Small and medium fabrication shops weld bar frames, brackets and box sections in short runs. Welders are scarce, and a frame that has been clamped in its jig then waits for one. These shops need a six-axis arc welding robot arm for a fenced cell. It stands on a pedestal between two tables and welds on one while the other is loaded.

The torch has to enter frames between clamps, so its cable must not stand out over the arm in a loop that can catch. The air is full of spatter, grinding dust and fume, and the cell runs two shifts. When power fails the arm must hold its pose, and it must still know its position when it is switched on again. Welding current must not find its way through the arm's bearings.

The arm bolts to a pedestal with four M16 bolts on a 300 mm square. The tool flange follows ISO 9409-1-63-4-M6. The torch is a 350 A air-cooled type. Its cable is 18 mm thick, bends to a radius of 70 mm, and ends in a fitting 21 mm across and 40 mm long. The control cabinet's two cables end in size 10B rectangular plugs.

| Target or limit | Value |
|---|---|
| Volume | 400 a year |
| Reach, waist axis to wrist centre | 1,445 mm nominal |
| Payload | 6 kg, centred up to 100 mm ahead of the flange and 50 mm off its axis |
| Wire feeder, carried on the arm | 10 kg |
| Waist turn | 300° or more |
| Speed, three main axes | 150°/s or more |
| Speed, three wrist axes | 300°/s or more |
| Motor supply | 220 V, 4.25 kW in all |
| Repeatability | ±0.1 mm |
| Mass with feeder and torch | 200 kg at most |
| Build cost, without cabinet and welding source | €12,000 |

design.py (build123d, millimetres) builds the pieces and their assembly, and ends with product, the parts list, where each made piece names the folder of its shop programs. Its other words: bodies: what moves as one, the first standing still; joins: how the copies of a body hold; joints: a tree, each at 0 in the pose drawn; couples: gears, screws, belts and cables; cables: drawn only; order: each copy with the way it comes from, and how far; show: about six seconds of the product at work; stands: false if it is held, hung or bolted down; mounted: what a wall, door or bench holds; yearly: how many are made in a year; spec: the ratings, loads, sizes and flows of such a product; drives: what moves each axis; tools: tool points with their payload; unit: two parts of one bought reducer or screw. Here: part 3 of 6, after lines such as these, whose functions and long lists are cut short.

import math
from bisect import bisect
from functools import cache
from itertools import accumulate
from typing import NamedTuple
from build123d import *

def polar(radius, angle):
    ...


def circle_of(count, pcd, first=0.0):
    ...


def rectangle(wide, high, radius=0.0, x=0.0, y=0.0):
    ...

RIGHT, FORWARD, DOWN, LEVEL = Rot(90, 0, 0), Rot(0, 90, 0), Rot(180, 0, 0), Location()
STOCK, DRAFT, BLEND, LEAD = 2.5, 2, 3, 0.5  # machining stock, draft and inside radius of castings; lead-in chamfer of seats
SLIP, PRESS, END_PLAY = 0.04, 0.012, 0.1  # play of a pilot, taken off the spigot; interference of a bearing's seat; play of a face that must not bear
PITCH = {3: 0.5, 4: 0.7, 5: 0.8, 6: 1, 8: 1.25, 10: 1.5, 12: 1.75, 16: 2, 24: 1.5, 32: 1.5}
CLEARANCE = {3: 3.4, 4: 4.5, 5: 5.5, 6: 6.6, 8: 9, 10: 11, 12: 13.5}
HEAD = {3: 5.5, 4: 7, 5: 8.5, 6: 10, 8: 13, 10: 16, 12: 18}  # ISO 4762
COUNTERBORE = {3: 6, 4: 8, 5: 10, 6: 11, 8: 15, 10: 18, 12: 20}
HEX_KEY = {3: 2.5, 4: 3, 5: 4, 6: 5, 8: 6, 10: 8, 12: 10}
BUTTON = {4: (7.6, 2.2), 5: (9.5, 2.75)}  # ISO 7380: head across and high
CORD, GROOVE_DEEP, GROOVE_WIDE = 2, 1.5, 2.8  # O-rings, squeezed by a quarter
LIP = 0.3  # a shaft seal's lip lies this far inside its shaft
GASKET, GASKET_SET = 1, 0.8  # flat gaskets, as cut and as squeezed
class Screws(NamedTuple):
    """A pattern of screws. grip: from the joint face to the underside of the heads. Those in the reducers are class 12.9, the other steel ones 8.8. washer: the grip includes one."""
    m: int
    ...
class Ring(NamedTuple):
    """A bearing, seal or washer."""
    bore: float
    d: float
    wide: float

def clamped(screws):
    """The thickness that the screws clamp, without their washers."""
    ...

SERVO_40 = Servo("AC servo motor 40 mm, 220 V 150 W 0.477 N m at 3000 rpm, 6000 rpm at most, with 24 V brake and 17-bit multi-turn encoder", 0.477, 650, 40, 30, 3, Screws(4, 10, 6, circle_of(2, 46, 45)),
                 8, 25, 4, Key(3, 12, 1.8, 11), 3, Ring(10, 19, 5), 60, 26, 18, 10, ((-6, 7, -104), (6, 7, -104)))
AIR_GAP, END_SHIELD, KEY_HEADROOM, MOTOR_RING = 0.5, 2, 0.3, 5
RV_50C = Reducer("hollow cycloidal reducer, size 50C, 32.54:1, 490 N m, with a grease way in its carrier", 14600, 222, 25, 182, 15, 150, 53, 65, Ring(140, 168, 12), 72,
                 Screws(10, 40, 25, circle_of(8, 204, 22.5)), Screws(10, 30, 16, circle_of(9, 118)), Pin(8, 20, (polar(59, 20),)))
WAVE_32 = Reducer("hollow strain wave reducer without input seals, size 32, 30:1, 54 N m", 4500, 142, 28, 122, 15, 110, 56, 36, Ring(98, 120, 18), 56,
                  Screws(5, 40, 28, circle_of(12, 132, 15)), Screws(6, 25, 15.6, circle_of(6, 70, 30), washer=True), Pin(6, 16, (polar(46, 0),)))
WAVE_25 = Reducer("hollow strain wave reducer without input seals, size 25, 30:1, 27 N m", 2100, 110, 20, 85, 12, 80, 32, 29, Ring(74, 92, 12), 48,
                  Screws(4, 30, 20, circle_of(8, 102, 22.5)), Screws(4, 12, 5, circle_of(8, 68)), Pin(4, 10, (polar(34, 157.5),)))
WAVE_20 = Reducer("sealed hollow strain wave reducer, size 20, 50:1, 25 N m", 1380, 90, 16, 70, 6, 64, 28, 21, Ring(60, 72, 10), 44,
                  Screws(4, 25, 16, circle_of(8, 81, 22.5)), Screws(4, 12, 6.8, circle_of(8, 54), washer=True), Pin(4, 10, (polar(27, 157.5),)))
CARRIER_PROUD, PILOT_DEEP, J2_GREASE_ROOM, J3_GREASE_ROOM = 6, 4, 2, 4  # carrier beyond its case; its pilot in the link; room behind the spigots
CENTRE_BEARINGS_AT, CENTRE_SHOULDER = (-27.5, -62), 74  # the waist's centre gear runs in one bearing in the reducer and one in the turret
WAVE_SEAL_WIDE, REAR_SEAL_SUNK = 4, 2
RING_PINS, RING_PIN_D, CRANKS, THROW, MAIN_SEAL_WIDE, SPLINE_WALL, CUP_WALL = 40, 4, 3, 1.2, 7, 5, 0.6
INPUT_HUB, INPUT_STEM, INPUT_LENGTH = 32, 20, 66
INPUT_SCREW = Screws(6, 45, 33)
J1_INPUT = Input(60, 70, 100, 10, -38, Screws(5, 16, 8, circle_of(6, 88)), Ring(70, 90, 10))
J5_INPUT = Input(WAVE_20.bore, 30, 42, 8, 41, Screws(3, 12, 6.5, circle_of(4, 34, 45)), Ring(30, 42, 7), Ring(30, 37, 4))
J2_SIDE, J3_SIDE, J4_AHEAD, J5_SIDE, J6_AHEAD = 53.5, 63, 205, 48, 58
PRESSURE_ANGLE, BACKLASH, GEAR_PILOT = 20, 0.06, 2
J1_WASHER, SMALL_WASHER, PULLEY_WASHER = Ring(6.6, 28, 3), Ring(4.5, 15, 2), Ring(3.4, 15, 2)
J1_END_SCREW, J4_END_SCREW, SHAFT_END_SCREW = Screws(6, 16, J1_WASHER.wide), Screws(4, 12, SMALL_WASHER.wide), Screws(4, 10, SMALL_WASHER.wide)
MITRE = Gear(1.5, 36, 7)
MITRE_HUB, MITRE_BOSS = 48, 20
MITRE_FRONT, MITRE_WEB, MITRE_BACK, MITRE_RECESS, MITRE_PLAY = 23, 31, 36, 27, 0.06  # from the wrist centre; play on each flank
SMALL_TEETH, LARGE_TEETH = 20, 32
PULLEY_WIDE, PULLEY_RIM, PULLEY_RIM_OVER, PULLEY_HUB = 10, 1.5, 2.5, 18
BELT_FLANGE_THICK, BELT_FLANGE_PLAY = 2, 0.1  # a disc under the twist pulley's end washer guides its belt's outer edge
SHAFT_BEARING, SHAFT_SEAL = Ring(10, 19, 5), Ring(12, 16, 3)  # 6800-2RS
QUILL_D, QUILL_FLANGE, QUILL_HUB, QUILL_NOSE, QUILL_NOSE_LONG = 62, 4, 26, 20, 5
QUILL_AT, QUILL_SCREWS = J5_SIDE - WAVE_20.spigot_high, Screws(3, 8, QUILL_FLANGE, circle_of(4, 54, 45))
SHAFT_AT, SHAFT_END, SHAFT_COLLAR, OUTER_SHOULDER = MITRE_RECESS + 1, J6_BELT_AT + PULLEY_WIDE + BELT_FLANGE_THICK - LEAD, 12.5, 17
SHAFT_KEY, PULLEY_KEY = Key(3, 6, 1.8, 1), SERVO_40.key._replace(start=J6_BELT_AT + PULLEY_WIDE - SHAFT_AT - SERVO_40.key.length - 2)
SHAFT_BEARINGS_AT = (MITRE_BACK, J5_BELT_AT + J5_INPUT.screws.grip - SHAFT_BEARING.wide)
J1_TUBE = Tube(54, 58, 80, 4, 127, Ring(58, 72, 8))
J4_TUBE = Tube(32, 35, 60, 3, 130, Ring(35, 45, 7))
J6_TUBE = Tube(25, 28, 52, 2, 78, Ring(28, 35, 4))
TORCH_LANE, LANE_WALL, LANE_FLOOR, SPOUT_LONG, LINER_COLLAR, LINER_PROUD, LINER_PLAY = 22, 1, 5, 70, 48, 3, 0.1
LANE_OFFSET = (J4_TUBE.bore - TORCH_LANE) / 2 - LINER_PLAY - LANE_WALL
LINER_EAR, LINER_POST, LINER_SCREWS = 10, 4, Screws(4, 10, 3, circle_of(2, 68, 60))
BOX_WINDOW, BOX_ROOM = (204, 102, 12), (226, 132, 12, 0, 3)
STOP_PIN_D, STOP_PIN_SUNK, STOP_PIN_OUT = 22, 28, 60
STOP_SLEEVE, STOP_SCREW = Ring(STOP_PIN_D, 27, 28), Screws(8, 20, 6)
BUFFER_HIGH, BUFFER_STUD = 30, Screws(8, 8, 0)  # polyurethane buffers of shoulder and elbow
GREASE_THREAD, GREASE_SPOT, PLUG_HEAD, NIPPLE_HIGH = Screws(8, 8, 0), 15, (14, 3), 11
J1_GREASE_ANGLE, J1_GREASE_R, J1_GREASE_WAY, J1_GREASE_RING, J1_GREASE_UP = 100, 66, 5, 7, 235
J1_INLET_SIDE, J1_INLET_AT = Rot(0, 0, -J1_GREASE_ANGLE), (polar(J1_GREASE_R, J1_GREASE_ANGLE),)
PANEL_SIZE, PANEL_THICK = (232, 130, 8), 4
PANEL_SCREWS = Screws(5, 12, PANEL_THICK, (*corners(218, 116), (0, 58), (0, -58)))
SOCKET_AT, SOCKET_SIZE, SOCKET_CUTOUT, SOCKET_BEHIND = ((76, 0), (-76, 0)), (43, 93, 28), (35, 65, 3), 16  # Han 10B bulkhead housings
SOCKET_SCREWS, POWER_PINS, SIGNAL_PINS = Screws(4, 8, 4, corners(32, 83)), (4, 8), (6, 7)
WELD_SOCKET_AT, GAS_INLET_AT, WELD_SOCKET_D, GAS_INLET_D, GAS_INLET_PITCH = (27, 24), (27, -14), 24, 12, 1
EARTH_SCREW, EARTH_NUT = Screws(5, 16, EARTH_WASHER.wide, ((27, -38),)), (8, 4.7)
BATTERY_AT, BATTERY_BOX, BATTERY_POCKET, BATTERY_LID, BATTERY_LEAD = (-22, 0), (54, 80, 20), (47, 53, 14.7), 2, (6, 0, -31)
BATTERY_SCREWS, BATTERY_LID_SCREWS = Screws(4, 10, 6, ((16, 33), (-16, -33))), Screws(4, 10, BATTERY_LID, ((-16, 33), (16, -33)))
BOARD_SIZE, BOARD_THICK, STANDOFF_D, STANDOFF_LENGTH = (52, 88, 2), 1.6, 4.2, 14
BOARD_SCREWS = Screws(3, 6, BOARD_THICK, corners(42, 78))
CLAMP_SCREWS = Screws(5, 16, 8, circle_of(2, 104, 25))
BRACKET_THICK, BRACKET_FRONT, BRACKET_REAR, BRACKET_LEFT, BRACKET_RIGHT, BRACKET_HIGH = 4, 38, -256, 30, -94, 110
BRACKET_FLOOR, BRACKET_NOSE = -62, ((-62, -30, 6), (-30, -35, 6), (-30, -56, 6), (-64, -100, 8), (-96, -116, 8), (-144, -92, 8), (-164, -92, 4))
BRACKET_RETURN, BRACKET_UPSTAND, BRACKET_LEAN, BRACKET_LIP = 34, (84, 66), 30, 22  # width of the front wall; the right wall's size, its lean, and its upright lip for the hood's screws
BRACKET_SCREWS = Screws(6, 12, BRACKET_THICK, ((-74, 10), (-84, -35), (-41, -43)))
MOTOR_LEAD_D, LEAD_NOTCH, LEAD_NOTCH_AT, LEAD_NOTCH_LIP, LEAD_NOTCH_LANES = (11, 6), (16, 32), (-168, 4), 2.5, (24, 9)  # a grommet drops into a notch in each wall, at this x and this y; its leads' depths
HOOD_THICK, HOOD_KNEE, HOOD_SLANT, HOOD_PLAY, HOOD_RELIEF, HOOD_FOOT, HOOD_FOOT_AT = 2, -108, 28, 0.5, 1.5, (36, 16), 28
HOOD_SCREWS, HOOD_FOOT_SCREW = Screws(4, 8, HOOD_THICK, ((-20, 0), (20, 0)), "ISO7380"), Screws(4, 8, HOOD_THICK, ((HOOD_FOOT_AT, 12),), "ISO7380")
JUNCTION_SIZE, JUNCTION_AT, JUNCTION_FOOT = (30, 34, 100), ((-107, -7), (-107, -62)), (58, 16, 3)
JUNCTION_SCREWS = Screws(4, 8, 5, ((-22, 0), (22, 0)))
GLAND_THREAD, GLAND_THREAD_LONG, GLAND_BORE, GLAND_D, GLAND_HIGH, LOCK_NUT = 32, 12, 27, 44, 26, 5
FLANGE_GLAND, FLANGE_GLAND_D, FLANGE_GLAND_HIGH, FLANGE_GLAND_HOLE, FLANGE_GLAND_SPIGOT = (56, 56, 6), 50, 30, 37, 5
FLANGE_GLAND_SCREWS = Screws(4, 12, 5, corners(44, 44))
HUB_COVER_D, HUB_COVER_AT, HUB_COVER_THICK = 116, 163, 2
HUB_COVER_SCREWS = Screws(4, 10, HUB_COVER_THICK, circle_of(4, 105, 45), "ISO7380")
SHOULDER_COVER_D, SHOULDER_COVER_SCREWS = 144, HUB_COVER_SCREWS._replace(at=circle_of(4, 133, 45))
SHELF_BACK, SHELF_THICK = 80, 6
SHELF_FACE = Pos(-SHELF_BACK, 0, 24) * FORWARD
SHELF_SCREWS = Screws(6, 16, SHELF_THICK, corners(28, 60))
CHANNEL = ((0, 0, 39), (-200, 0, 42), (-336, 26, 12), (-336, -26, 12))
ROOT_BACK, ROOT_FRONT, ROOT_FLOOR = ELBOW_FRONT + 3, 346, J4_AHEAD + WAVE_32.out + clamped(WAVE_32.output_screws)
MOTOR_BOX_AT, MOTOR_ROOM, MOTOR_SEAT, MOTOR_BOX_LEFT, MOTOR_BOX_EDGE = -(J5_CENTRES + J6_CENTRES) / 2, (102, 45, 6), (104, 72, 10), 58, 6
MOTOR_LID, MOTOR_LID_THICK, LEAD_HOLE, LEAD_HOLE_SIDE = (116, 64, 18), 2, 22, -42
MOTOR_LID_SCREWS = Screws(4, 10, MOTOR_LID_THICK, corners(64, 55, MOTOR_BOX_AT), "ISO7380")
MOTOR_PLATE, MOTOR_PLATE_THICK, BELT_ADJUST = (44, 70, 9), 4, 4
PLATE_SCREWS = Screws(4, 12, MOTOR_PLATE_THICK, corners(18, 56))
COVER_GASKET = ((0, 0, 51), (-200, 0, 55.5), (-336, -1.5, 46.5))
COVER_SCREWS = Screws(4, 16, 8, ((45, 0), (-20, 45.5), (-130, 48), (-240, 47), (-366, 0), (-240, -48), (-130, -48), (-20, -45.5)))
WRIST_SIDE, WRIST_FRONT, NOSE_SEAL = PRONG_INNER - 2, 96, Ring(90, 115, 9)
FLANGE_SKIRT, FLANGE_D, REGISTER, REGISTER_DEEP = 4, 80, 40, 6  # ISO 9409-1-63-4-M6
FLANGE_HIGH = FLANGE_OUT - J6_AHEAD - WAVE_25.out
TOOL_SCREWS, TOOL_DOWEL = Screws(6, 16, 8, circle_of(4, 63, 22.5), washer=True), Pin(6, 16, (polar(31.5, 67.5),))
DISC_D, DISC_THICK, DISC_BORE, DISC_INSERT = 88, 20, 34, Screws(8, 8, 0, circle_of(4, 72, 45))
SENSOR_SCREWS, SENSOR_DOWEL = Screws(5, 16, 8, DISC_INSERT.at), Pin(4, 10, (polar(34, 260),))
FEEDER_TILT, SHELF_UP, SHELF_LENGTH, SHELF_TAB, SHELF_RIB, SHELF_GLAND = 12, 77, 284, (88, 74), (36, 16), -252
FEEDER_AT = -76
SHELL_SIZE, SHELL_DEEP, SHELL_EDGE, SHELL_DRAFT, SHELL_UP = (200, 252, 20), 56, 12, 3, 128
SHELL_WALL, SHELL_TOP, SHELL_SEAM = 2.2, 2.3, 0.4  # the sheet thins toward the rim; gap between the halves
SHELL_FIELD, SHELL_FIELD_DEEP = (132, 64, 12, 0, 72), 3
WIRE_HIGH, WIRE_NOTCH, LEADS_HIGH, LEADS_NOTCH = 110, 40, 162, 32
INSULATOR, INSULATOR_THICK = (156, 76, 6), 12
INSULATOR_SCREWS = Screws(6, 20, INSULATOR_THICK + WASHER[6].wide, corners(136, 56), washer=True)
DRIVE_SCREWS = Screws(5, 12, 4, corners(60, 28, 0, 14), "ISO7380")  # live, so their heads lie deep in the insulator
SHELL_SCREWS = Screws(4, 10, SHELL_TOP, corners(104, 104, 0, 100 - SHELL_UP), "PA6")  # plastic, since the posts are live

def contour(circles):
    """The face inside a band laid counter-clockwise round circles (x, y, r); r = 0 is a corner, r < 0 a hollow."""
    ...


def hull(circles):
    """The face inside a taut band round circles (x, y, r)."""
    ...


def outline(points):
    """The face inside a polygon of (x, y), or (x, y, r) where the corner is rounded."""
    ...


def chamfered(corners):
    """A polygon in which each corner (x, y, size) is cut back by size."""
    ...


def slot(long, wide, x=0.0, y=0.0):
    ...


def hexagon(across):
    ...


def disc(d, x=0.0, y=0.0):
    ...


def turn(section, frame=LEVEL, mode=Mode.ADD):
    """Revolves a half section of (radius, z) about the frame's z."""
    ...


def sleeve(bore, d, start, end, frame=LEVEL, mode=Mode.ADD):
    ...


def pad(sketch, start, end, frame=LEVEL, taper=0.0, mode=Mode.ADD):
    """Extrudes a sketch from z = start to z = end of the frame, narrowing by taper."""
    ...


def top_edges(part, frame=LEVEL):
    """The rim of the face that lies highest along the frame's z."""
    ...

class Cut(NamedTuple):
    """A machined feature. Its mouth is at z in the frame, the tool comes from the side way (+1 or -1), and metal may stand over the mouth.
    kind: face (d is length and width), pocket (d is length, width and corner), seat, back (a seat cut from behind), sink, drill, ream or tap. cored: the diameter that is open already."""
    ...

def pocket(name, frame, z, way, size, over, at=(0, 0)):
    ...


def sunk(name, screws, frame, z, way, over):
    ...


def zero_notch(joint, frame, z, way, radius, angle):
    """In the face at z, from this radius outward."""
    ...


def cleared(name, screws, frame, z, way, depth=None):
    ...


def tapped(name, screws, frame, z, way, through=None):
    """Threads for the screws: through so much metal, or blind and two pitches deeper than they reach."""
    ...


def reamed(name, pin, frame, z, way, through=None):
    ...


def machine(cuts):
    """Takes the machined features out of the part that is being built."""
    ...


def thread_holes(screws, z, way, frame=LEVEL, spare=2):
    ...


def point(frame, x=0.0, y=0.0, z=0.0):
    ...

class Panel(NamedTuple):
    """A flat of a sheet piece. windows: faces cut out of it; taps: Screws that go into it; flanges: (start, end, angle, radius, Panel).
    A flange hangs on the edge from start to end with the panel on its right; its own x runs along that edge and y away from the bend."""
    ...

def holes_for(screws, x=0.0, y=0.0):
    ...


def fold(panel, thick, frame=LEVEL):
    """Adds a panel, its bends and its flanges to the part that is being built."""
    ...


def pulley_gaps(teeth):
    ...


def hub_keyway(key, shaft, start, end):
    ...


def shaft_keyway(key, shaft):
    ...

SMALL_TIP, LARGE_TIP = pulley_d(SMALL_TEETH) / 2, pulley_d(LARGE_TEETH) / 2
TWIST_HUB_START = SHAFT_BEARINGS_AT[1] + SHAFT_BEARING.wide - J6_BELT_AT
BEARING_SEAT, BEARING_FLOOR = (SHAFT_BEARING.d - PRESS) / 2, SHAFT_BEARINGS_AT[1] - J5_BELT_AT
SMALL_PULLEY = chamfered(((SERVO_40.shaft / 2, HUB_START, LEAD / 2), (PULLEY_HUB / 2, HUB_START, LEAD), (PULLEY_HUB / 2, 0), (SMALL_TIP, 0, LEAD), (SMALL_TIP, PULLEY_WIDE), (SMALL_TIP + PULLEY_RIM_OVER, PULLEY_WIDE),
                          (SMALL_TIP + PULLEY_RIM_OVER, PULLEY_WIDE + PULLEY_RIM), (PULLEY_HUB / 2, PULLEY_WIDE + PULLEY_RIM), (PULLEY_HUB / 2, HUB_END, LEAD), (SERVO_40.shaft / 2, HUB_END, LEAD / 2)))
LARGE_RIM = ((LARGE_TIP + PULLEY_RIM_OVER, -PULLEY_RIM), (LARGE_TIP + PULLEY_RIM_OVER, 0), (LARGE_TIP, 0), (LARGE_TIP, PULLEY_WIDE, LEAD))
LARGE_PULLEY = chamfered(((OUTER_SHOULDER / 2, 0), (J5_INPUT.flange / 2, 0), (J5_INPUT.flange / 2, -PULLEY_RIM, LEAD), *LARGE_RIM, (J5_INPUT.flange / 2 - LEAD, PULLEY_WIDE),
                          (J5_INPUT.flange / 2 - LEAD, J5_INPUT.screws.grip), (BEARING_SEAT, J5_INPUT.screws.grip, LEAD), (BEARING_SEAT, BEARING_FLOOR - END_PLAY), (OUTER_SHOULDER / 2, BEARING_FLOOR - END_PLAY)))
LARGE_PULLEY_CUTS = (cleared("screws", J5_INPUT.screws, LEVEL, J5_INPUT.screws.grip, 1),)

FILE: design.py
TWIST_PULLEY = chamfered(((SHAFT_BEARING.bore / 2, TWIST_HUB_START, LEAD / 2), (SHAFT_COLLAR / 2, TWIST_HUB_START), (PULLEY_HUB / 2, TWIST_HUB_START + 2), (PULLEY_HUB / 2, -PULLEY_RIM), *LARGE_RIM,
                          (SHAFT_BEARING.bore / 2, PULLEY_WIDE, LEAD / 2)))


def pulley(section, teeth, cuts=(), shaft=None):
    with BuildPart() as wheel:
        turn(section)
        extrude(pulley_gaps(teeth), PULLEY_WIDE, mode=Mode.SUBTRACT)
        machine(cuts)
        if shaft:
            hub_keyway(PULLEY_KEY, shaft, min(z for _, z in section), max(z for _, z in section))
    return wheel.part


@cache
def make_small_pulley():
    return pulley(SMALL_PULLEY, SMALL_TEETH, shaft=SERVO_40.shaft)


def make_large_pulley():
    return pulley(LARGE_PULLEY, LARGE_TEETH, LARGE_PULLEY_CUTS)


def make_twist_pulley():
    return pulley(TWIST_PULLEY, LARGE_TEETH, shaft=SHAFT_BEARING.bore)


def turned(section, cuts=()):
    with BuildPart() as piece:
        turn(section)
        machine(cuts)
    return piece.part


# z = 0 lies on the bend unit's rear face
QUILL_START, QUILL_PILOT, QUILL_STEP = SHAFT_BEARINGS_AT[0] - QUILL_AT, (J5_INPUT.seal.d - SLIP) / 2, REAR_SEAL_SUNK - LEAD
QUILL = chamfered(((BEARING_SEAT, QUILL_START, LEAD), (QUILL_HUB / 2, QUILL_START, LEAD), (QUILL_HUB / 2, -QUILL_FLANGE), (QUILL_D / 2, -QUILL_FLANGE, LEAD), (QUILL_D / 2, 0, LEAD), (QUILL_PILOT, 0),
                   (QUILL_PILOT, QUILL_STEP, 0.3), (QUILL_NOSE / 2, QUILL_STEP), (QUILL_NOSE / 2, QUILL_NOSE_LONG, LEAD), (SHAFT_SEAL.d / 2, QUILL_NOSE_LONG, LEAD),
                   (SHAFT_SEAL.d / 2, QUILL_START + SHAFT_BEARING.wide), (BEARING_SEAT, QUILL_START + SHAFT_BEARING.wide)))
QUILL_CUTS = (cleared("screws", QUILL_SCREWS, LEVEL, 0, 1),)


def make_quill():
    return turned(QUILL, QUILL_CUTS)


JOURNAL, STUB, SHAFT_LENGTH = (SHAFT_BEARING.bore + PRESS / 2) / 2, (SHAFT_BEARING.bore - SLIP / 2) / 2, SHAFT_END - SHAFT_AT
INNER_STOP, OUTER_STOP = SHAFT_BEARINGS_AT[0] + SHAFT_BEARING.wide - SHAFT_AT, SHAFT_BEARINGS_AT[1] - SHAFT_AT
CROSS_SHAFT = chamfered(((0, 0), (JOURNAL, 0, LEAD), (JOURNAL, INNER_STOP), (SHAFT_SEAL.bore / 2, INNER_STOP, 0.3), (SHAFT_SEAL.bore / 2, OUTER_STOP), (JOURNAL, OUTER_STOP),
                         (JOURNAL, OUTER_STOP + SHAFT_BEARING.wide - LEAD), (STUB, OUTER_STOP + SHAFT_BEARING.wide), (STUB, SHAFT_LENGTH, LEAD), (0, SHAFT_LENGTH)))
CROSS_SHAFT_THREADS = (tapped("mitre gear's screw", SHAFT_END_SCREW, LEVEL, 0, -1), tapped("pulley's screw", SHAFT_END_SCREW, LEVEL, SHAFT_LENGTH, 1))
CROSS_SHAFT_CUTS = (*CROSS_SHAFT_THREADS, *(shaft_keyway(key, SHAFT_BEARING.bore) for key in (SHAFT_KEY, PULLEY_KEY)))


def make_cross_shaft():
    return turned(CROSS_SHAFT, CROSS_SHAFT_CUTS)


STOP_PIN = chamfered(((0, -STOP_PIN_OUT), ((STOP_PIN_D - SLIP) / 2, -STOP_PIN_OUT, 2 * LEAD), ((STOP_PIN_D - SLIP) / 2, STOP_PIN_SUNK, 2 * LEAD), (0, STOP_PIN_SUNK)))
STOP_PIN_CUTS = (tapped("screw", STOP_SCREW, LEVEL, STOP_PIN_SUNK, 1),)


def make_waist_stop():
    return turned(STOP_PIN, STOP_PIN_CUTS)


def tube_section(tube):
    """z = 0 lies on the reducer's output face."""
    end, rim = tube.flange_high - tube.length, (tube.flange - SLIP) / 2
    return chamfered(((tube.bore / 2, end, LEAD), (tube.d / 2, end, LEAD), (tube.d / 2, END_PLAY), (rim, END_PLAY), (rim, tube.flange_high, LEAD), (tube.bore / 2, tube.flange_high, 2 * LEAD)))


def make_waist_tube():
    return turned(tube_section(J1_TUBE))


def make_roll_tube():
    return turned(tube_section(J4_TUBE))


def make_twist_tube():
    return turned(tube_section(J6_TUBE))


LINER_SEAT = ROOT_FLOOR - J4_AHEAD - WAVE_32.out - J4_TUBE.flange_high


def make_roll_liner():
    """z = 0 lies on the roll tube's flange; the leads' lane is toward -x. Its ears lie on the floor of the forearm's root."""
    d, end, top = J4_TUBE.bore - 2 * LINER_PLAY, -J4_TUBE.length - LINER_PROUD, LINER_SEAT + LINER_SCREWS.grip
    spout, posts = disc(TORCH_LANE + 2 * LANE_WALL - LINER_PLAY, LANE_OFFSET), LINER_COLLAR - 2 * LINER_POST
    ears = (hull([(*at, LINER_EAR / 2) for at in LINER_SCREWS.at]) - disc(posts)).cut(*holes_for(LINER_SCREWS))
    with BuildPart() as liner:
        turn(chamfered(((0, end), (d / 2, end, 0.3), (d / 2, LEAD), (LINER_COLLAR / 2, LEAD), (LINER_COLLAR / 2, LINER_PROUD), (0, LINER_PROUD))))
        for ear in ears.faces():
            pad(ear & disc(LINER_COLLAR), LINER_PROUD, LINER_SEAT)
            pad(ear, LINER_SEAT, top)
        pad(spout, end, end - SPOUT_LONG)
        pad(disc(TORCH_LANE, LANE_OFFSET), end - SPOUT_LONG, LINER_PROUD, mode=Mode.SUBTRACT)
        pad(outline(rectangle(d, d, 0, -d / 2 - LANE_FLOOR)) - spout, end, LINER_PROUD, mode=Mode.SUBTRACT)
    return liner.part


FLANGE_STEP = WRIST_FRONT - J6_AHEAD - WAVE_25.out
TOOL_FLANGE = chamfered(((WAVE_25.output / 2, -FLANGE_SKIRT, LEAD), (NOSE_SEAL.bore / 2, -FLANGE_SKIRT, 2 * LEAD), (NOSE_SEAL.bore / 2, FLANGE_STEP, LEAD), (FLANGE_D / 2, FLANGE_STEP), (FLANGE_D / 2, FLANGE_HIGH, LEAD),
                         (REGISTER / 2, FLANGE_HIGH, LEAD), (REGISTER / 2, FLANGE_HIGH - REGISTER_DEEP), (J6_TUBE.d / 2, FLANGE_HIGH - REGISTER_DEEP), (J6_TUBE.d / 2, J6_TUBE.flange_high),
                         (J6_TUBE.flange / 2, J6_TUBE.flange_high), (J6_TUBE.flange / 2, 0, LEAD), (WAVE_25.output / 2, 0)))

TOOL_FLANGE_CUTS = (
    sunk("seats of the screws", WAVE_25.output_screws, LEVEL, WAVE_25.output_screws.grip, 1, FLANGE_HIGH - WAVE_25.output_screws.grip),
    cleared("screws", WAVE_25.output_screws, LEVEL, WAVE_25.output_screws.grip, 1),
    tapped("tool screws", TOOL_SCREWS, LEVEL, FLANGE_HIGH, 1, FLANGE_HIGH),
    reamed("reducer's dowel", WAVE_25.dowel, LEVEL, FLANGE_HIGH, 1, FLANGE_HIGH),
    reamed("tool dowel", TOOL_DOWEL, LEVEL, FLANGE_HIGH, 1, FLANGE_HIGH),
    zero_notch("twist", LEVEL, FLANGE_STEP, 1, FLANGE_D / 2 + 1, 180),
)


def make_tool_flange():
    return turned(TOOL_FLANGE, TOOL_FLANGE_CUTS)


INSULATING_DISC = chamfered(((DISC_BORE / 2, LEAD - REGISTER_DEEP), ((REGISTER - SLIP) / 2, LEAD - REGISTER_DEEP, LEAD), ((REGISTER - SLIP) / 2, 0), (DISC_D / 2, 0, LEAD),
                             (DISC_D / 2, DISC_THICK, LEAD), (DISC_BORE / 2, DISC_THICK, LEAD)))
INSULATING_DISC_CUTS = (
    sunk("wells of the tool screws", TOOL_SCREWS, LEVEL, clamped(TOOL_SCREWS), 1, DISC_THICK - clamped(TOOL_SCREWS)),
    cleared("tool screws", TOOL_SCREWS, LEVEL, clamped(TOOL_SCREWS), 1, clamped(TOOL_SCREWS)),
    reamed("tool dowel", TOOL_DOWEL, LEVEL, 0, -1),
    tapped("inserts", DISC_INSERT, LEVEL, DISC_THICK, 1),
    reamed("sensor's dowel", SENSOR_DOWEL, LEVEL, DISC_THICK, 1),
)


def make_insulating_disc():
    return turned(INSULATING_DISC, INSULATING_DISC_CUTS)


# ================================================================ pieces from sheet
def sheet(panel, thick):
    with BuildPart() as piece:
        fold(panel, thick)
    return piece.part


def shifted(screws, x, y):
    return screws._replace(at=tuple((x + u, y + v) for u, v in screws.at))


PANEL_OUTLINE, LID_OUTLINE = outline(rectangle(*PANEL_SIZE)), outline(rectangle(*MOTOR_LID))
STANDOFFS = shifted(BOARD_SCREWS, *BATTERY_AT).at
CONNECTOR_PANEL = Panel(
    PANEL_OUTLINE,
    (*holes_for(PANEL_SCREWS), *(outline(rectangle(*SOCKET_CUTOUT, *at)) for at in SOCKET_AT), disc(WELD_SOCKET_D + LEAD, *WELD_SOCKET_AT), disc(GAS_INLET_D + LEAD, *GAS_INLET_AT),
     Pos(*BATTERY_AT) * disc(*BATTERY_LEAD)),
    (*(shifted(SOCKET_SCREWS, *at) for at in SOCKET_AT), shifted(BATTERY_SCREWS, *BATTERY_AT), EARTH_SCREW))
STANDOFF_CUTS = (Cut("standoffs", "drill", LEVEL, PANEL_THICK, 1, STANDOFF_D, PANEL_THICK, STANDOFFS),)
PANEL_GASKET = Panel(PANEL_OUTLINE, (*holes_for(PANEL_SCREWS), outline(rectangle(*BOX_WINDOW))))
LID = Panel(LID_OUTLINE, holes_for(MOTOR_LID_SCREWS, -MOTOR_BOX_AT))
LID_GASKET = Panel(LID_OUTLINE, (*LID.windows, outline(rectangle(*MOTOR_ROOM))))
BELT_COVER_GASKET = Panel(hull(COVER_GASKET), (*holes_for(COVER_SCREWS), hull(CHANNEL)))
HUB_COVER = Panel(disc(HUB_COVER_D), holes_for(HUB_COVER_SCREWS))
SHOULDER_COVER = Panel(disc(SHOULDER_COVER_D), holes_for(SHOULDER_COVER_SCREWS))
BELT_PLATE = Panel(outline(rectangle(*MOTOR_PLATE)), (disc(SERVO_40.pilot + 0.2), *(slot(CLEARANCE[PLATE_SCREWS.m] + BELT_ADJUST, CLEARANCE[PLATE_SCREWS.m], *at) for at in PLATE_SCREWS.at)), (SERVO_40.screws,))
END_WASHERS = {ring: Panel(disc(ring.d), (disc(ring.bore),)) for ring in (J1_WASHER, SMALL_WASHER, PULLEY_WASHER)}
BELT_FLANGE = Panel(disc(round(2 * (LARGE_TIP + PULLEY_RIM_OVER))), (disc(SHAFT_BEARING.bore + BELT_FLANGE_PLAY),))


def make_connector_panel():
    with BuildPart() as panel:
        fold(CONNECTOR_PANEL, PANEL_THICK)
        machine(STANDOFF_CUTS)
    return panel.part


def make_panel_gasket():
    return sheet(PANEL_GASKET, GASKET)


def make_motor_lid():
    return sheet(LID, MOTOR_LID_THICK)


def make_lid_gasket():
    return sheet(LID_GASKET, GASKET)


def make_cover_gasket():
    return sheet(BELT_COVER_GASKET, GASKET)


def make_hub_cover():
    return sheet(HUB_COVER, HUB_COVER_THICK)


def make_shoulder_cover():
    return sheet(SHOULDER_COVER, HUB_COVER_THICK)


@cache
def make_motor_plate():
    return sheet(BELT_PLATE, MOTOR_PLATE_THICK)


def make_waist_washer():
    return sheet(END_WASHERS[J1_WASHER], J1_WASHER.wide)


@cache
def make_end_washer():
    return sheet(END_WASHERS[SMALL_WASHER], SMALL_WASHER.wide)


@cache
def make_pulley_washer():
    return sheet(END_WASHERS[PULLEY_WASHER], PULLEY_WASHER.wide)


def make_belt_flange():
    return sheet(BELT_FLANGE, BELT_FLANGE_THICK)


def tab(wide, long, corner, end=None):
    """A flange's outline: long at its start, end at its other side."""
    return outline(((0, 0), (wide, 0), (wide, end or long, corner), (0, long, corner)))


# The bracket and the hood have the turret's x and y, and start on its deck and on the bracket's left wall
BRACKET_BEND, UPSTAND_AT = 2 * BRACKET_THICK, BRACKET_REAR + BRACKET_UPSTAND[0] / 2
UPSTAND_OUT, UPSTAND_HIGH = polar(BRACKET_UPSTAND[1], 90 - BRACKET_LEAN)
FLOOR_EDGE, LIP_MIDDLE = BRACKET_RIGHT + BRACKET_BEND + UPSTAND_OUT, BRACKET_BEND + UPSTAND_HIGH + BRACKET_LIP / 2
GLAND_SEAT = Pos(UPSTAND_AT, FLOOR_EDGE, BRACKET_BEND) * Rot(BRACKET_LEAN, 0, 0) * RIGHT * Pos(0, BRACKET_UPSTAND[1] / 2, BRACKET_BEND)  # on the right wall's outer face
HOOD_SEAT = Pos(UPSTAND_AT, BRACKET_RIGHT, LIP_MIDDLE) * RIGHT
HOOD_REAR, HOOD_RIGHT = BRACKET_REAR - HOOD_THICK - HOOD_PLAY, BRACKET_RIGHT - HOOD_THICK
HOOD_SLOPE = Pos(HOOD_KNEE, HOOD_RIGHT) * Rot(0, 0, HOOD_SLANT) * DOWN  # x runs along the slanting wall's outer face, y away from it


def lead_notch(grow=0.0):
    """Open at y = 0."""
    r = LEAD_NOTCH[0] / 2 + grow
    return contour(((r, 0, 0), (-r, 0, 0), (0, LEAD_NOTCH[0] / 2 - LEAD_NOTCH[1], r)))


def bracket_panel():
    """The floor, the right wall, and the left wall, which runs on past the floor and turns into the front wall."""
    bend, (upstand, high) = BRACKET_BEND, BRACKET_UPSTAND
    left, top, floor, long, rise = BRACKET_LEFT - bend, BRACKET_HIGH - bend, BRACKET_FLOOR - BRACKET_REAR, BRACKET_FRONT - bend - BRACKET_REAR, CLAMP_SCREWS.grip + 2 - bend
    lip = ((0, high), (upstand, high), BRACKET_LEAN, BRACKET_THICK, Panel(tab(upstand, BRACKET_LIP, 6)))
    right = Panel(tab(upstand, high, 0), (disc(FLANGE_GLAND_HOLE, upstand / 2, high / 2),), flanges=(lip,))
    front = Panel(tab(top - rise, BRACKET_RETURN, 0) - Pos(0, left - LEAD_NOTCH_AT[1]) * Rot(0, 0, 90) * lead_notch())
    wall = outline(((0, 0), (floor, 0), (floor, rise), (long, rise), (long, top), (0, top))) - Pos(LEAD_NOTCH_AT[0] - BRACKET_REAR, top) * lead_notch()
    flanges = (((BRACKET_REAR + upstand, FLOOR_EDGE), (BRACKET_REAR, FLOOR_EDGE), 90 - BRACKET_LEAN, BRACKET_THICK, right),
               ((BRACKET_REAR, left), (BRACKET_FLOOR, left), 90, BRACKET_THICK, Panel(wall, flanges=(((long, top), (long, rise), 90, BRACKET_THICK, front),))))
    shape = outline(((BRACKET_REAR, left), (BRACKET_FLOOR, left), *BRACKET_NOSE, (BRACKET_NOSE[-1][0], FLOOR_EDGE, 3), (BRACKET_REAR, FLOOR_EDGE)))
    foot = HOOD_FOOT_SCREW._replace(at=(point(HOOD_SLOPE, *HOOD_FOOT_SCREW.at[0])[:2],))
    return Panel(shape, holes_for(BRACKET_SCREWS), (*(shifted(JUNCTION_SCREWS, *at) for at in JUNCTION_AT), foot), flanges)


UPSTAND_CUTS = (tapped("", FLANGE_GLAND_SCREWS, GLAND_SEAT, 0, 1, BRACKET_THICK), tapped("", HOOD_SCREWS, HOOD_SEAT, 0, 1, BRACKET_THICK))


def make_conduit_bracket():
    with BuildPart() as bracket:
        fold(bracket_panel(), BRACKET_THICK)
        machine(UPSTAND_CUTS)
    return bracket.part


def hood_panel():
    """The top, the rear wall, the right wall, which is notched for the gland, and the slanting wall with its foot."""
    bend, (foot_wide, foot_long), (gland, *_) = 2 * HOOD_THICK, HOOD_FOOT, FLANGE_GLAND
    top, rear, right, slope = BRACKET_HIGH - HOOD_THICK, HOOD_REAR + bend, HOOD_RIGHT + bend, math.radians(HOOD_SLANT)
    mitre = bend * math.tan(slope / 2)
    knee, start = HOOD_KNEE - mitre, mitre + HOOD_RELIEF
    long = (BRACKET_FRONT - knee) / math.cos(slope) - HOOD_RELIEF
    bent, nose = ((knee + along * math.cos(slope), right + along * math.sin(slope)) for along in (HOOD_RELIEF, HOOD_RELIEF + long))
    deep, short, to_foot, u = top - BRACKET_THICK - 1, top - CLAMP_SCREWS.grip - 2, top - BRACKET_THICK - bend, start + long - HOOD_FOOT_AT
    foot = Panel(tab(foot_wide, foot_long, 4), (disc(CLEARANCE[HOOD_FOOT_SCREW.m], foot_wide / 2, HOOD_FOOT_SCREW.at[0][1] - HOOD_THICK),))
    ends = ((u - foot_wide / 2, to_foot), (u + foot_wide / 2, to_foot))
    slanting = Panel(outline(((0, 0), (long, 0), (long, short), (ends[1][0], short), *ends[::-1], (ends[0][0], short), (0, short))), flanges=((*ends, 90, HOOD_THICK, foot),))
    over_gland = outline(rectangle(gland + 4, 2 * gland + 4, 4, knee - UPSTAND_AT, top - LIP_MIDDLE + BRACKET_LIP / 2 + gland + 4))
    side = Panel(tab(knee - rear, deep, 0) - over_gland, holes_for(HOOD_SCREWS._replace(at=[(knee - UPSTAND_AT - x, top - LIP_MIDDLE - z) for x, z in HOOD_SCREWS.at])))
    walls = (((rear, right), (rear, BRACKET_LEFT), Panel(tab(BRACKET_LEFT - right, deep, 0))), ((knee, right), (rear, right), side), (nose, bent, slanting))
    return Panel(outline(((rear, BRACKET_LEFT), (rear, right), (knee, right), nose, (BRACKET_FRONT, BRACKET_LEFT, 4))), flanges=tuple((start, end, -90, HOOD_THICK, wall) for start, end, wall in walls))


def make_harness_hood():
    return sheet(hood_panel(), HOOD_THICK)


def shelf_panel():
    """The shelf, with a rib on each side and the tab that is screwed to the elbow."""
    (wide, long), (deep, shallow), y, rib = SHELF_TAB, SHELF_RIB, SHELF_TAB[0] / 2, SHELF_LENGTH - 3 * SHELF_THICK
    drop = SHELF_UP - SHELF_THICK * math.cos(math.radians(FEEDER_TILT)) - SHELF_FACE.position.Z
    screwed = Panel(tab(wide, long, 2 * SHELF_THICK), tuple(disc(CLEARANCE[SHELF_SCREWS.m], y + v, drop + u) for u, v in SHELF_SCREWS.at))
    flanges = (((0, y), (0, -y), -90 - FEEDER_TILT, SHELF_THICK, screwed),
               ((-SHELF_LENGTH, y), (rib - SHELF_LENGTH, y), -90, SHELF_THICK, Panel(tab(rib, shallow, 2 * SHELF_THICK, deep))),
               ((rib - SHELF_LENGTH, -y), (-SHELF_LENGTH, -y), -90, SHELF_THICK, Panel(tab(rib, deep, 2 * SHELF_THICK, shallow))))
    return Panel(outline(rectangle(SHELF_LENGTH, wide, 0, -SHELF_LENGTH / 2)), (disc(GLAND_THREAD + LEAD, SHELF_GLAND),), (shifted(INSULATOR_SCREWS, FEEDER_AT, 0),), flanges)


def make_feeder_shelf():
    return sheet(shelf_panel(), SHELF_THICK)


# ================================================================ feeder's insulator and cover, and the battery board
INSULATOR_CUTS = (
    sunk("seats of the drive's screws", DRIVE_SCREWS, LEVEL, INSULATOR_THICK - DRIVE_SCREWS.grip, -1, INSULATOR_THICK - DRIVE_SCREWS.grip),
    cleared("drive's screws", DRIVE_SCREWS, LEVEL, INSULATOR_THICK - DRIVE_SCREWS.grip, -1),
    cleared("shelf screws", INSULATOR_SCREWS, LEVEL, 0, -1, INSULATOR_THICK),
)


def make_feeder_insulator():
    with BuildPart() as plate:
        pad(outline(rectangle(*INSULATOR)), 0, INSULATOR_THICK)
        machine(INSULATOR_CUTS)
    return plate.part


def shell_form(inset=0.0, top=0.0, start=SHELL_SEAM / 2):
    """The outside of a cover's half, or with inset and top its inside: x along the wire, y up, z from the joint outward."""
    (long, high, corner), (wide, tall, radius, x, y) = SHELL_SIZE, SHELL_FIELD
    shrink, grow = inset + start * math.tan(math.radians(SHELL_DRAFT)), inset * math.tan(math.radians(22.5))
    with BuildPart() as form:
        pad(outline(rectangle(long - 2 * shrink, high - 2 * shrink, corner - shrink)), start, SHELL_DEEP - top, taper=SHELL_DRAFT)
        fillet(top_edges(form), SHELL_EDGE - inset)
        pad(outline(rectangle(wide + 2 * grow, tall + 2 * grow, radius + grow, x, y)), SHELL_DEEP - top, SHELL_DEEP - top - SHELL_FIELD_DEEP, taper=45, mode=Mode.SUBTRACT)
    return form.part


def shell_cuts(rear):
    """Notches in the rim, and the screw holes. rear: the end, +1 or -1 along x, at which the leads come in."""
    x, y, across, corner = SHELL_SIZE[0] / 2, SHELL_SIZE[1] / 2, 2 * SHELL_EDGE + 4, 7
    notches = (("outlet's notch", (across, WIRE_NOTCH), WIRE_NOTCH / 2, (-rear * x, WIRE_HIGH - SHELL_UP)), ("inlet's notch", (across, WIRE_NOTCH), WIRE_NOTCH / 2, (rear * x, WIRE_HIGH - SHELL_UP)),
               ("leads' notch", (across, LEADS_NOTCH), LEADS_NOTCH / 2, (rear * x, LEADS_HIGH - SHELL_UP)), ("insulator's notch", (INSULATOR[0] + 2, across), INSULATOR[1] / 2 + 1, (0, -y)))
    return (*(pocket(name, DOWN, -deep, 1, (*size, corner), deep + 1, (u, -v)) for name, size, deep, (u, v) in notches), cleared("screws", SHELL_SCREWS, LEVEL, SHELL_DEEP - SHELL_TOP, -1))


def make_right_feeder_cover():
    with BuildPart() as shell:
        add(shell_form())
        add(shell_form(SHELL_WALL, SHELL_TOP), mode=Mode.SUBTRACT)
        machine(shell_cuts(-1))
    return shell.part


def make_left_feeder_cover():
    return mirror(make_right_feeder_cover(), Plane.YZ)


BOARD_HOLE = (BATTERY_LEAD[0], BATTERY_LEAD[1], -BATTERY_LEAD[2])  # the battery's lead comes through it


def make_battery_board():
    return sheet(Panel(outline(rectangle(*BOARD_SIZE)), (*holes_for(BOARD_SCREWS), disc(*BOARD_HOLE))), BOARD_THICK)


# ================================================================ bought: fasteners, seals and bearings
@cache
def make_screw(m, length, standard="ISO4762"):
    tip = 0.68 * PITCH[m]
    with BuildPart() as screw:
        turn(chamfered(((0, -length), (m / 2, -length, tip), (m / 2, 0), (0, 0))))
        if standard in ("ISO7380", "PA6"):
            d, high = BUTTON[m]
            turn(((0, 0), (d / 2, 0), (d / 2, 0.15 * high), (0.45 * d, 0.4 * high), (0.34 * d, 0.78 * high), (0.21 * d, high), (0, high)))
            pad(hexagon(HEX_KEY[m - 1]), 0.4 * high, high, mode=Mode.SUBTRACT)
        else:
            turn(chamfered(((0, 0), (HEAD[m] / 2, 0), (HEAD[m] / 2, m, 0.1 * m), (0, m))))
            pad(hexagon(HEX_KEY[m]), 0.45 * m, m, mode=Mode.SUBTRACT)
    return screw.part


@cache
def make_dowel(d, length):
    return turned(chamfered(((0, 0), (d / 2, 0, 0.1 * d), (d / 2, length, 0.1 * d), (0, length))))


@cache
def make_key(key):
    with BuildPart() as bar:
        pad(slot(key.length, key.wide), 0, key.wide)
    return bar.part


@cache
def make_ring(bore, d, wide):
    return turned(((bore / 2, 0), (d / 2, 0), (d / 2, wide), (bore / 2, wide)))


@cache
def make_o_ring(bore):
    with BuildPart() as ring:
        Torus((bore + CORD) / 2, CORD / 2)
    return ring.part


@cache
def make_lip_seal(ring):
    """DIN 3760 A; its open side looks along +z."""
    bore, r, wide = ring.bore / 2, ring.d / 2, ring.wide
    wall = (r - bore) / 4
    return turned(((bore + wall, 0), (r, 0), (r, wide), (r - wall, wide), (r - wall, wall), (bore + 1.6 * wall, wall), (bore + wall, 0.85 * wide), (bore + wall / 3, 0.85 * wide), (bore - LIP, 0.65 * wide)))


def face_groove(mean, z, way):
    sleeve(mean - GROOVE_WIDE, mean + GROOVE_WIDE, z, z - way * GROOVE_DEEP, mode=Mode.SUBTRACT)


def sealed_bearing(ring, start, play=SLIP):
    """A bearing of a bought unit, in one piece, with the recesses of its shields."""
    bore, r, end = (ring.bore + play) / 2, ring.d / 2, start + ring.wide
    with BuildPart() as bearing:
        sleeve(2 * bore, 2 * r, start, end)
        for z, way in ((start, 1), (end, -1)):
            sleeve(2 * bore + 0.6 * (r - bore), 2 * r - 0.6 * (r - bore), z, z + way * ring.wide / 10, mode=Mode.SUBTRACT)
    return bearing.part


@cache
def make_grease_nipple():
    with BuildPart() as nipple:
        turn(((1, -GREASE_THREAD.length), (GREASE_THREAD.m / 2, -GREASE_THREAD.length), (GREASE_THREAD.m / 2, 0), (2.4, 0), (2.4, NIPPLE_HIGH - 5), (3.25, NIPPLE_HIGH - 3, 1.5), (2.4, NIPPLE_HIGH), (1, NIPPLE_HIGH)))
        pad(hexagon(PLUG_HEAD[0] - 3) - disc(2), 0, PLUG_HEAD[1])
    return nipple.part


@cache
def make_vent_plug():
    (d, high), r = PLUG_HEAD, GREASE_THREAD.m / 2
    with BuildPart() as plug:
        turn(chamfered(((0, -GREASE_THREAD.length), (r, -GREASE_THREAD.length, LEAD), (r, 0), (d / 2, 0), (d / 2, high, LEAD), (0, high))))
        pad(hexagon(r), -1, high, mode=Mode.SUBTRACT)
    return plug.part


@cache
def make_buffer(d):
    """Polyurethane block, end plates and stud as one solid."""
    r, stud = d / 2, BUFFER_STUD
    return turned(chamfered(((0, -stud.length), (stud.m / 2, -stud.length, 1), (stud.m / 2, 0), (r, 0), (r, BUFFER_HIGH, 1), (0, BUFFER_HIGH))))


def make_earth_nut():
    return sheet(Panel(hexagon(EARTH_NUT[0]), (disc(EARTH_SCREW.m),)), EARTH_NUT[1])


# ================================================================ bought: servo motors inside
def servo_sizes(servo):
    """Across the housing's cut corners, over the stator, over the magnets, and where the windings start and end."""
    across = min(servo.frame, 2 * math.hypot(*servo.screws.at[0]) - HEAD[servo.screws.m] - 2)
    shield = 2 * END_SHIELD + servo.bearing.wide
    return across, round(0.9 * across), round(0.52 * across), -shield, shield - servo.body


@cache
def make_servo_housing(servo):
    across, stator, _, front, rear = servo_sizes(servo)
    brake, end, race, way = -servo.body - servo.brake, -servo.body - servo.brake - servo.encoder, servo.bearing.d / 2, servo.bearing.bore / 2 + AIR_GAP
    with BuildPart() as housing:
        pad(outline(rectangle(servo.frame, servo.frame)) & Rot(0, 0, 45) * outline(rectangle(across, across)), brake, 0)
        fillet(housing.edges().filter_by(Axis.Z), servo.frame / 16)
        for seam in (-servo.body, rear):
            pad(disc(2 * servo.frame) - disc(across - 1), seam, seam + AIR_GAP, mode=Mode.SUBTRACT)
        pad(outline(rectangle(servo.frame, servo.frame, servo.frame / 12)).cut(*holes_for(servo.screws)), -servo.screws.grip, 0)
        turn(chamfered(((0, 0), ((servo.pilot - SLIP) / 2, 0), ((servo.pilot - SLIP) / 2, servo.pilot_high, LEAD), (0, servo.pilot_high))))
        turn(((0, brake), (0.42 * across, brake), (0.4 * across, end, across / 20), (0, end)))
        for out, _, z in servo.plugs:
            if end < z < brake:
                pad(outline(rectangle(servo.plug + 2, servo.plug + 2, 3)), 0, out, Pos(0, 0, z) * FORWARD)
        turn(((0, servo.pilot_high), (way, servo.pilot_high), (way, -END_SHIELD), (race, -END_SHIELD), (race, front), (stator / 2, front), (stator / 2, rear), (race, rear), (race, END_SHIELD - servo.body),
              (way, END_SHIELD - servo.body), (way, -servo.body - END_SHIELD), (stator / 2, -servo.body - END_SHIELD), (stator / 2, brake + END_SHIELD), (way, brake + END_SHIELD), (way, brake),
              (0.35 * across, brake), (0.35 * across, end + END_SHIELD), (0, end + END_SHIELD)), mode=Mode.SUBTRACT)
        if servo is not SERVO_40:
            face_groove(servo.pilot + MOTOR_RING, 0, 1)
    return housing.part


@cache
def make_servo_stator(servo):
    _, d, magnets, front, rear = servo_sizes(servo)
    r, bore, heads = d / 2, magnets / 2 + AIR_GAP, (front - rear) / 6
    return turned(((bore + 1, front - 1, 1), (r - 2, front - 1, 1), (r - 2, front - heads), (r, front - heads), (r, rear + heads), (r - 2, rear + heads), (r - 2, rear + 1, 1), (bore + 1, rear + 1, 1),
                   (bore + 1, rear + heads), (bore, rear + heads), (bore, front - heads), (bore + 1, front - heads)))


def end_screw(servo):
    return Screws(servo.end_thread, 2.5 * servo.end_thread, 0)


@cache
def make_servo_rotor(servo):
    _, _, magnets, front, rear = servo_sizes(servo)
    shaft, journal, heads, tail = (servo.shaft - SLIP / 2) / 2, servo.bearing.bore / 2, (front - rear) / 6, -servo.body - servo.brake - servo.encoder / 2
    front_stop, rear_stop = front + END_SHIELD - SLIP, rear - END_SHIELD + SLIP
    with BuildPart() as rotor:
        turn(chamfered(((0, servo.shaft_out), (shaft, servo.shaft_out, LEAD), (shaft, servo.shoulder), (journal, servo.shoulder), (journal, front_stop), (journal + 1, front_stop), (journal + 1, front - heads),
                        (magnets / 2, front - heads), (magnets / 2, rear + heads), (journal + 1, rear + heads), (journal + 1, rear_stop), (journal, rear_stop), (journal, -servo.body - servo.brake),
                        (journal / 2, -servo.body - servo.brake), (journal / 2, tail), (0, tail))))
        machine([shaft_keyway(servo.key, servo.shaft)])
        thread_holes(end_screw(servo), servo.shaft_out, 1)
    return rotor.part


@cache
def make_servo_bearing(servo):
    return sealed_bearing(servo.bearing, 0)


@cache
def make_servo_brake(servo):
    """Magnet body, armature and friction disc."""
    d, start, long = servo_sizes(servo)[1] - 4, -servo.body - END_SHIELD, servo.brake - 3 * END_SHIELD
    with BuildPart() as brake:
        sleeve(servo.bearing.bore + 2 * AIR_GAP, d, start, start - long)
        for share in (0.6, 0.8):
            sleeve(0.8 * d, d, start - share * long, start - share * long - AIR_GAP, mode=Mode.SUBTRACT)
    return brake.part


@cache
def make_servo_encoder(servo):
    r, start, bore = 0.3 * servo_sizes(servo)[0], -servo.body - servo.brake, servo.bearing.bore / 4 + AIR_GAP
    return turned(((bore, start - 1), (r - 2, start - 1), (r - 2, start), (r, start), (r, start - 0.7 * servo.encoder), (0, start - 0.7 * servo.encoder), (0, start - 0.6 * servo.encoder), (bore, start - 0.6 * servo.encoder)))


@cache
def make_servo_plug(servo):
    """A keyed round plug in its socket."""
    d = servo.plug
    with BuildPart() as plug:
        pad(outline(rectangle(d, d, d / 6)), 0, d / 8)
        turn(((0, 0), (0.38 * d, 0), (0.38 * d, 0.3 * d), (0.48 * d, 0.3 * d), (0.48 * d, 0.7 * d), (0.38 * d, 0.7 * d), (0.33 * d, d), (0, d)))
    return plug.part


def plug_frames(servo):
    """On the side of the large motors, at the back of the small ones."""
    return [Pos(*at) * (FORWARD if at[0] == servo.frame / 2 else DOWN) for at in servo.plugs]


# ================================================================ bought: reducers inside
def reducer_flange(unit, inside, nose=()):
    """Flange and spigot, with the O-ring's groove; inside: the half section's inner side, from the front to the rear."""
    spigot, rear = (unit.spigot - SLIP) / 2, -unit.spigot_high
    turn(chamfered(((spigot, rear, LEAD), (spigot, 0), (unit.flange / 2, 0), (unit.flange / 2, unit.flange_high, LEAD), *nose, *inside)))
    sleeve(unit.spigot - 2 * GROOVE_DEEP, unit.spigot, (rear - GROOVE_WIDE) / 2, (rear + GROOVE_WIDE) / 2, mode=Mode.SUBTRACT)
    machine([cleared("", unit.flange_screws, LEVEL, unit.flange_high, 1)])


def output_face(unit):
    thread_holes(unit.output_screws, unit.out, 1)
    machine([Cut("", "drill", LEVEL, unit.out, 1, unit.dowel.d, unit.dowel.length / 2, unit.dowel.at)])
    if unit is not WAVE_20:
        face_groove(unit.ring, unit.out, 1)


def cycloid_sizes(unit):
    """Where the discs' room starts and ends, the circle of posts and cranks, and a post's diameter."""
    start = unit.race.wide - unit.spigot_high
    return start, start + 2 * unit.race.wide, (unit.race.bore + unit.bore) / 2, round((unit.race.bore - unit.bore) / 4)


@cache
def make_cycloidal_case(unit):
    (start, end, _, _), r, front = cycloid_sizes(unit), unit.race.d / 2, unit.out - CARRIER_PROUD
    with BuildPart() as case:
        reducer_flange(unit, ((r, front), (r, end), (r - RING_PIN_D / 2, end), (r - RING_PIN_D / 2, start), (r, start), (r, -unit.spigot_high)), ((unit.spigot / 2 - 1, unit.flange_high), (unit.spigot / 2 - 1, front, LEAD)))
        extrude([Pos(0, 0, start) * disc(RING_PIN_D, *at) for at in circle_of(RING_PINS, unit.race.d - RING_PIN_D)], end - start)
        if unit is RV_50C:
            rear, seat_r, mouth, floor = -unit.spigot_high, J1_INPUT.bearing.d / 2, CENTRE_BEARINGS_AT[0], CENTRE_BEARINGS_AT[0] + J1_INPUT.bearing.wide
            turn(((r + 2, rear), (r - 2, rear), (r - 2, rear - AIR_GAP), (seat_r - 4, rear - AIR_GAP), (seat_r - 4, floor), (seat_r, floor), (seat_r, mouth), (seat_r + 6, mouth),
                  (seat_r + 12, rear - 4), (r + 2, rear - 4)))
    return case.part


@cache
def make_cycloidal_carrier(unit):
    (start, end, pcd, post), bore, journal, face = cycloid_sizes(unit), unit.bore / 2, unit.race.bore / 2, (unit.output - SLIP) / 2
    with BuildPart() as carrier:
        turn(chamfered(((bore, end), (journal, end), (journal, end + unit.race.wide + SLIP), (face, end + unit.race.wide + SLIP), (face, unit.out, LEAD), (bore, unit.out))))
        extrude([Pos(0, 0, start) * disc(post, *at) for at in circle_of(CRANKS, pcd, 180 / CRANKS)], end - start)
        sleeve(unit.bore, unit.race.bore, -unit.spigot_high, start)
        machine([Cut("", "drill", LEVEL, -unit.spigot_high, -1, post - 4, 4 * unit.race.wide - 2, circle_of(CRANKS, pcd))])
        output_face(unit)
        if unit is RV_50C:
            machine([Cut("", "drill", LEVEL, unit.out, 1, J1_GREASE_WAY, unit.out - end, J1_INLET_AT)])
    return carrier.part


@cache
def make_cycloidal_disc(unit):
    (_, _, pcd, post), d = cycloid_sizes(unit), unit.race.d - 2 * RING_PIN_D - 2 * THROW - AIR_GAP
    windows = [disc(unit.bore + 3 * THROW), *(disc(post, *at) for at in circle_of(CRANKS, pcd)), *(disc(post + 3 * THROW, *at) for at in circle_of(CRANKS, pcd, 180 / CRANKS))]
    return sheet(Panel(disc(d), windows), unit.race.wide - 1)


def disc_places(unit):
    return [Pos(side * THROW, 0, cycloid_sizes(unit)[0] + 0.5 + k * unit.race.wide) for k, side in enumerate((1, -1))]


@cache
def make_cycloidal_crank(unit):
    post = cycloid_sizes(unit)[3]
    with BuildPart() as crank:
        sleeve(0, post - 4, -unit.spigot_high, 4 * unit.race.wide - 2 - unit.spigot_high)
        for place in disc_places(unit):
            sleeve(0, post, 0, unit.race.wide - 1, place)
    return crank.part


@cache
def make_main_bearing(unit):
    return sealed_bearing(unit.race, 0)


@cache
def make_input_bearing(hub):
    return sealed_bearing(hub.bearing, 0)


def main_bearing_places(unit):
    return [Pos(0, 0, z) for z in (-unit.spigot_high, cycloid_sizes(unit)[1])]


def main_seal_size(unit):
    return Ring(unit.output, unit.race.d, WAVE_SEAL_WIDE if "wave" in unit.name else MAIN_SEAL_WIDE)


def make_main_seal(unit):
    return make_lip_seal(main_seal_size(unit))


@cache
def make_input_gear(servo):
    """Sits on the motor's shaft, against its shoulder; its teeth are inside the reducer."""
    start, end, heads = servo.shoulder, servo.shoulder + INPUT_LENGTH, servo.shaft_out + INPUT_SCREW.grip
    hole, sink = CLEARANCE[INPUT_SCREW.m] / 2, COUNTERBORE[INPUT_SCREW.m] / 2
    with BuildPart() as gear:
        turn(chamfered(((servo.shaft / 2, start, LEAD), (INPUT_HUB / 2, start, LEAD), (INPUT_HUB / 2, servo.shaft_out + 8, 3), (INPUT_STEM / 2, servo.shaft_out + 8), (INPUT_STEM / 2, end, 1), (sink, end),
                        (sink, heads), (hole, heads), (hole, servo.shaft_out + 1), (servo.shaft / 2, servo.shaft_out + 1))))
        hub_keyway(servo.key, servo.shaft, start, servo.shaft_out)
    return gear.part


def wave_sizes(unit):
    """The rear wall's inner face, the flexspline's radius, and where the cross roller bearing starts."""
    return -0.5, unit.race.bore / 2 - SPLINE_WALL, unit.flange_high - WAVE_SEAL_WIDE - unit.race.wide - 1


def input_bearings_at(unit, hub):
    """Where the rear and the front bearing start; each has its seal outside it."""
    return REAR_SEAL_SUNK - unit.spigot_high + hub.seal.wide, unit.out - hub.seal.wide - hub.bearing.wide


@cache
def make_wave_housing(unit, hub):
    (wall, _, race), r, start, seat_r = wave_sizes(unit), unit.race.d / 2, input_bearings_at(unit, hub)[0], hub.bearing.d / 2
    end = max(start + hub.bearing.wide, 0)
    with BuildPart() as housing:
        reducer_flange(unit, ((r, unit.flange_high), (r, race), (r - 4, race), (r - 4, wall), (seat_r + 2, wall), (seat_r + 2, end), (seat_r, end), (seat_r, start), (hub.seal.d / 2, start), (hub.seal.d / 2, -unit.spigot_high)))
        if unit is WAVE_20:
            face_groove(unit.ring, -unit.spigot_high, -1)
            thread_holes(QUILL_SCREWS, -unit.spigot_high, -1)
    return housing.part


@cache
def make_flexspline(unit):
    (wall, r, _), brim = wave_sizes(unit), unit.race.d / 2 - 4
    return turned(((r - CUP_WALL, wall), (brim, wall), (brim, wall + 2 * CUP_WALL), (r, wall + 2 * CUP_WALL), (r, unit.flange_high), (r - CUP_WALL, unit.flange_high)))


@cache
def make_circular_spline(unit, hub):
    (_, r, race), face, front, seal = wave_sizes(unit), (unit.output - SLIP) / 2, unit.flange_high + 1, unit.out - hub.seal.wide
    step = race + unit.race.wide + AIR_GAP
    with BuildPart() as spline:
        turn(chamfered(((r + 0.1, race), (unit.race.bore / 2, race), (unit.race.bore / 2, step), (face, step), (face, unit.out, LEAD), (hub.seal.d / 2, unit.out), (hub.seal.d / 2, seal),
                        (hub.bearing.d / 2, seal), (hub.bearing.d / 2, front), (r + 0.1, front))))
        output_face(unit)
    return spline.part


def make_hollow_input(unit, hub):
    """A reducer's centre gear, or its wave generator with the cam that bends the flexspline."""
    way = math.copysign(1, hub.face)
    with BuildPart() as shaft:
        sleeve(hub.bore, hub.d, hub.face, REAR_SEAL_SUNK - unit.spigot_high if way > 0 else unit.out - 1 if hub.seal else -unit.spigot_high - AIR_GAP)
        turn(chamfered(((hub.bore / 2, hub.face), ((hub.flange - SLIP) / 2, hub.face, LEAD), ((hub.flange - SLIP) / 2, hub.face - way * hub.flange_high), (hub.bore / 2, hub.face - way * hub.flange_high))))
        if unit is RV_50C:
            sleeve(hub.bore, hub.d, CENTRE_BEARINGS_AT[1], hub.face)
            sleeve(hub.bore, CENTRE_SHOULDER, CENTRE_BEARINGS_AT[1] + hub.bearing.wide + SLIP, CENTRE_BEARINGS_AT[0] - SLIP)
        else:
            sleeve(hub.bore, 2 * (wave_sizes(unit)[1] - CUP_WALL - 0.1), unit.flange_high / 2, unit.flange_high - 1)
        thread_holes(hub.screws, hub.face, way)
    return shaft.part

# ================================================================ bought: mitre gears and belts
def mitre_gear(back):
    """Straight teeth that point to the origin, with a gap on +x; back: the half section from the hub's rear round to the front face, where it ends."""
    m, cone, pressure = MITRE.module, MITRE.module * MITRE.teeth / math.sqrt(2), math.radians(PRESSURE_ANGLE)
    toe, front = 1 - MITRE.wide / cone, back[-1][1]

    def on_cone(up, share=1.0):
        return share * (cone + up) / math.sqrt(2), share * (cone - up) / math.sqrt(2)

    def flank(up, side, share):
        slant = math.acos(min(cone * math.cos(pressure) / (cone + up), 1))
        half = (math.pi * m / 4 + MITRE_PLAY) / cone - math.tan(pressure) + pressure + math.tan(slant) - slant
        r, z = on_cone((cone + up) * math.cos(half) - cone, share)
        return Vector(r, side * share * (cone + up) * math.sin(half), z)

    heights = [m * k for k in (-1.25, -0.6, 0, 0.6, 1.2)]
    small, large = ([flank(up, side, share) for side in (1, -1) for up in heights[::side]] for share in (toe - 0.05, 1.05))
    gap = Solid(Shell([Face(Wire.make_polygon(facet)) for facet in (small, large, *((small[k - 1], small[k], large[k], large[k - 1]) for k in range(len(small))))]))
    with BuildPart() as gear:
        turn(((math.sqrt(2) * toe * cone - front, front), on_cone(m, toe), on_cone(m), (MITRE_HUB / 2, math.sqrt(2) * cone - MITRE_HUB / 2), *back))
        add([Rot(0, 0, 360 * k / MITRE.teeth) * gap for k in range(MITRE.teeth)], mode=Mode.SUBTRACT)
    return gear.part


def make_driving_mitre():
    """Dished, to pass the boss of the tube's seal."""
    hub, bore = MITRE_HUB / 2, SHAFT_BEARING.bore / 2 + SLIP / 4
    with BuildPart() as gear:
        add(mitre_gear(((hub, MITRE_WEB), (MITRE_BOSS / 2, MITRE_WEB), (MITRE_BOSS / 2, MITRE_BACK - 1), (SHAFT_COLLAR / 2, MITRE_BACK - 1), (SHAFT_COLLAR / 2, MITRE_BACK), (bore, MITRE_BACK),
                        (bore, MITRE_RECESS))))
        hub_keyway(SHAFT_KEY, SHAFT_BEARING.bore, MITRE_RECESS, MITRE_BACK)
    return gear.part
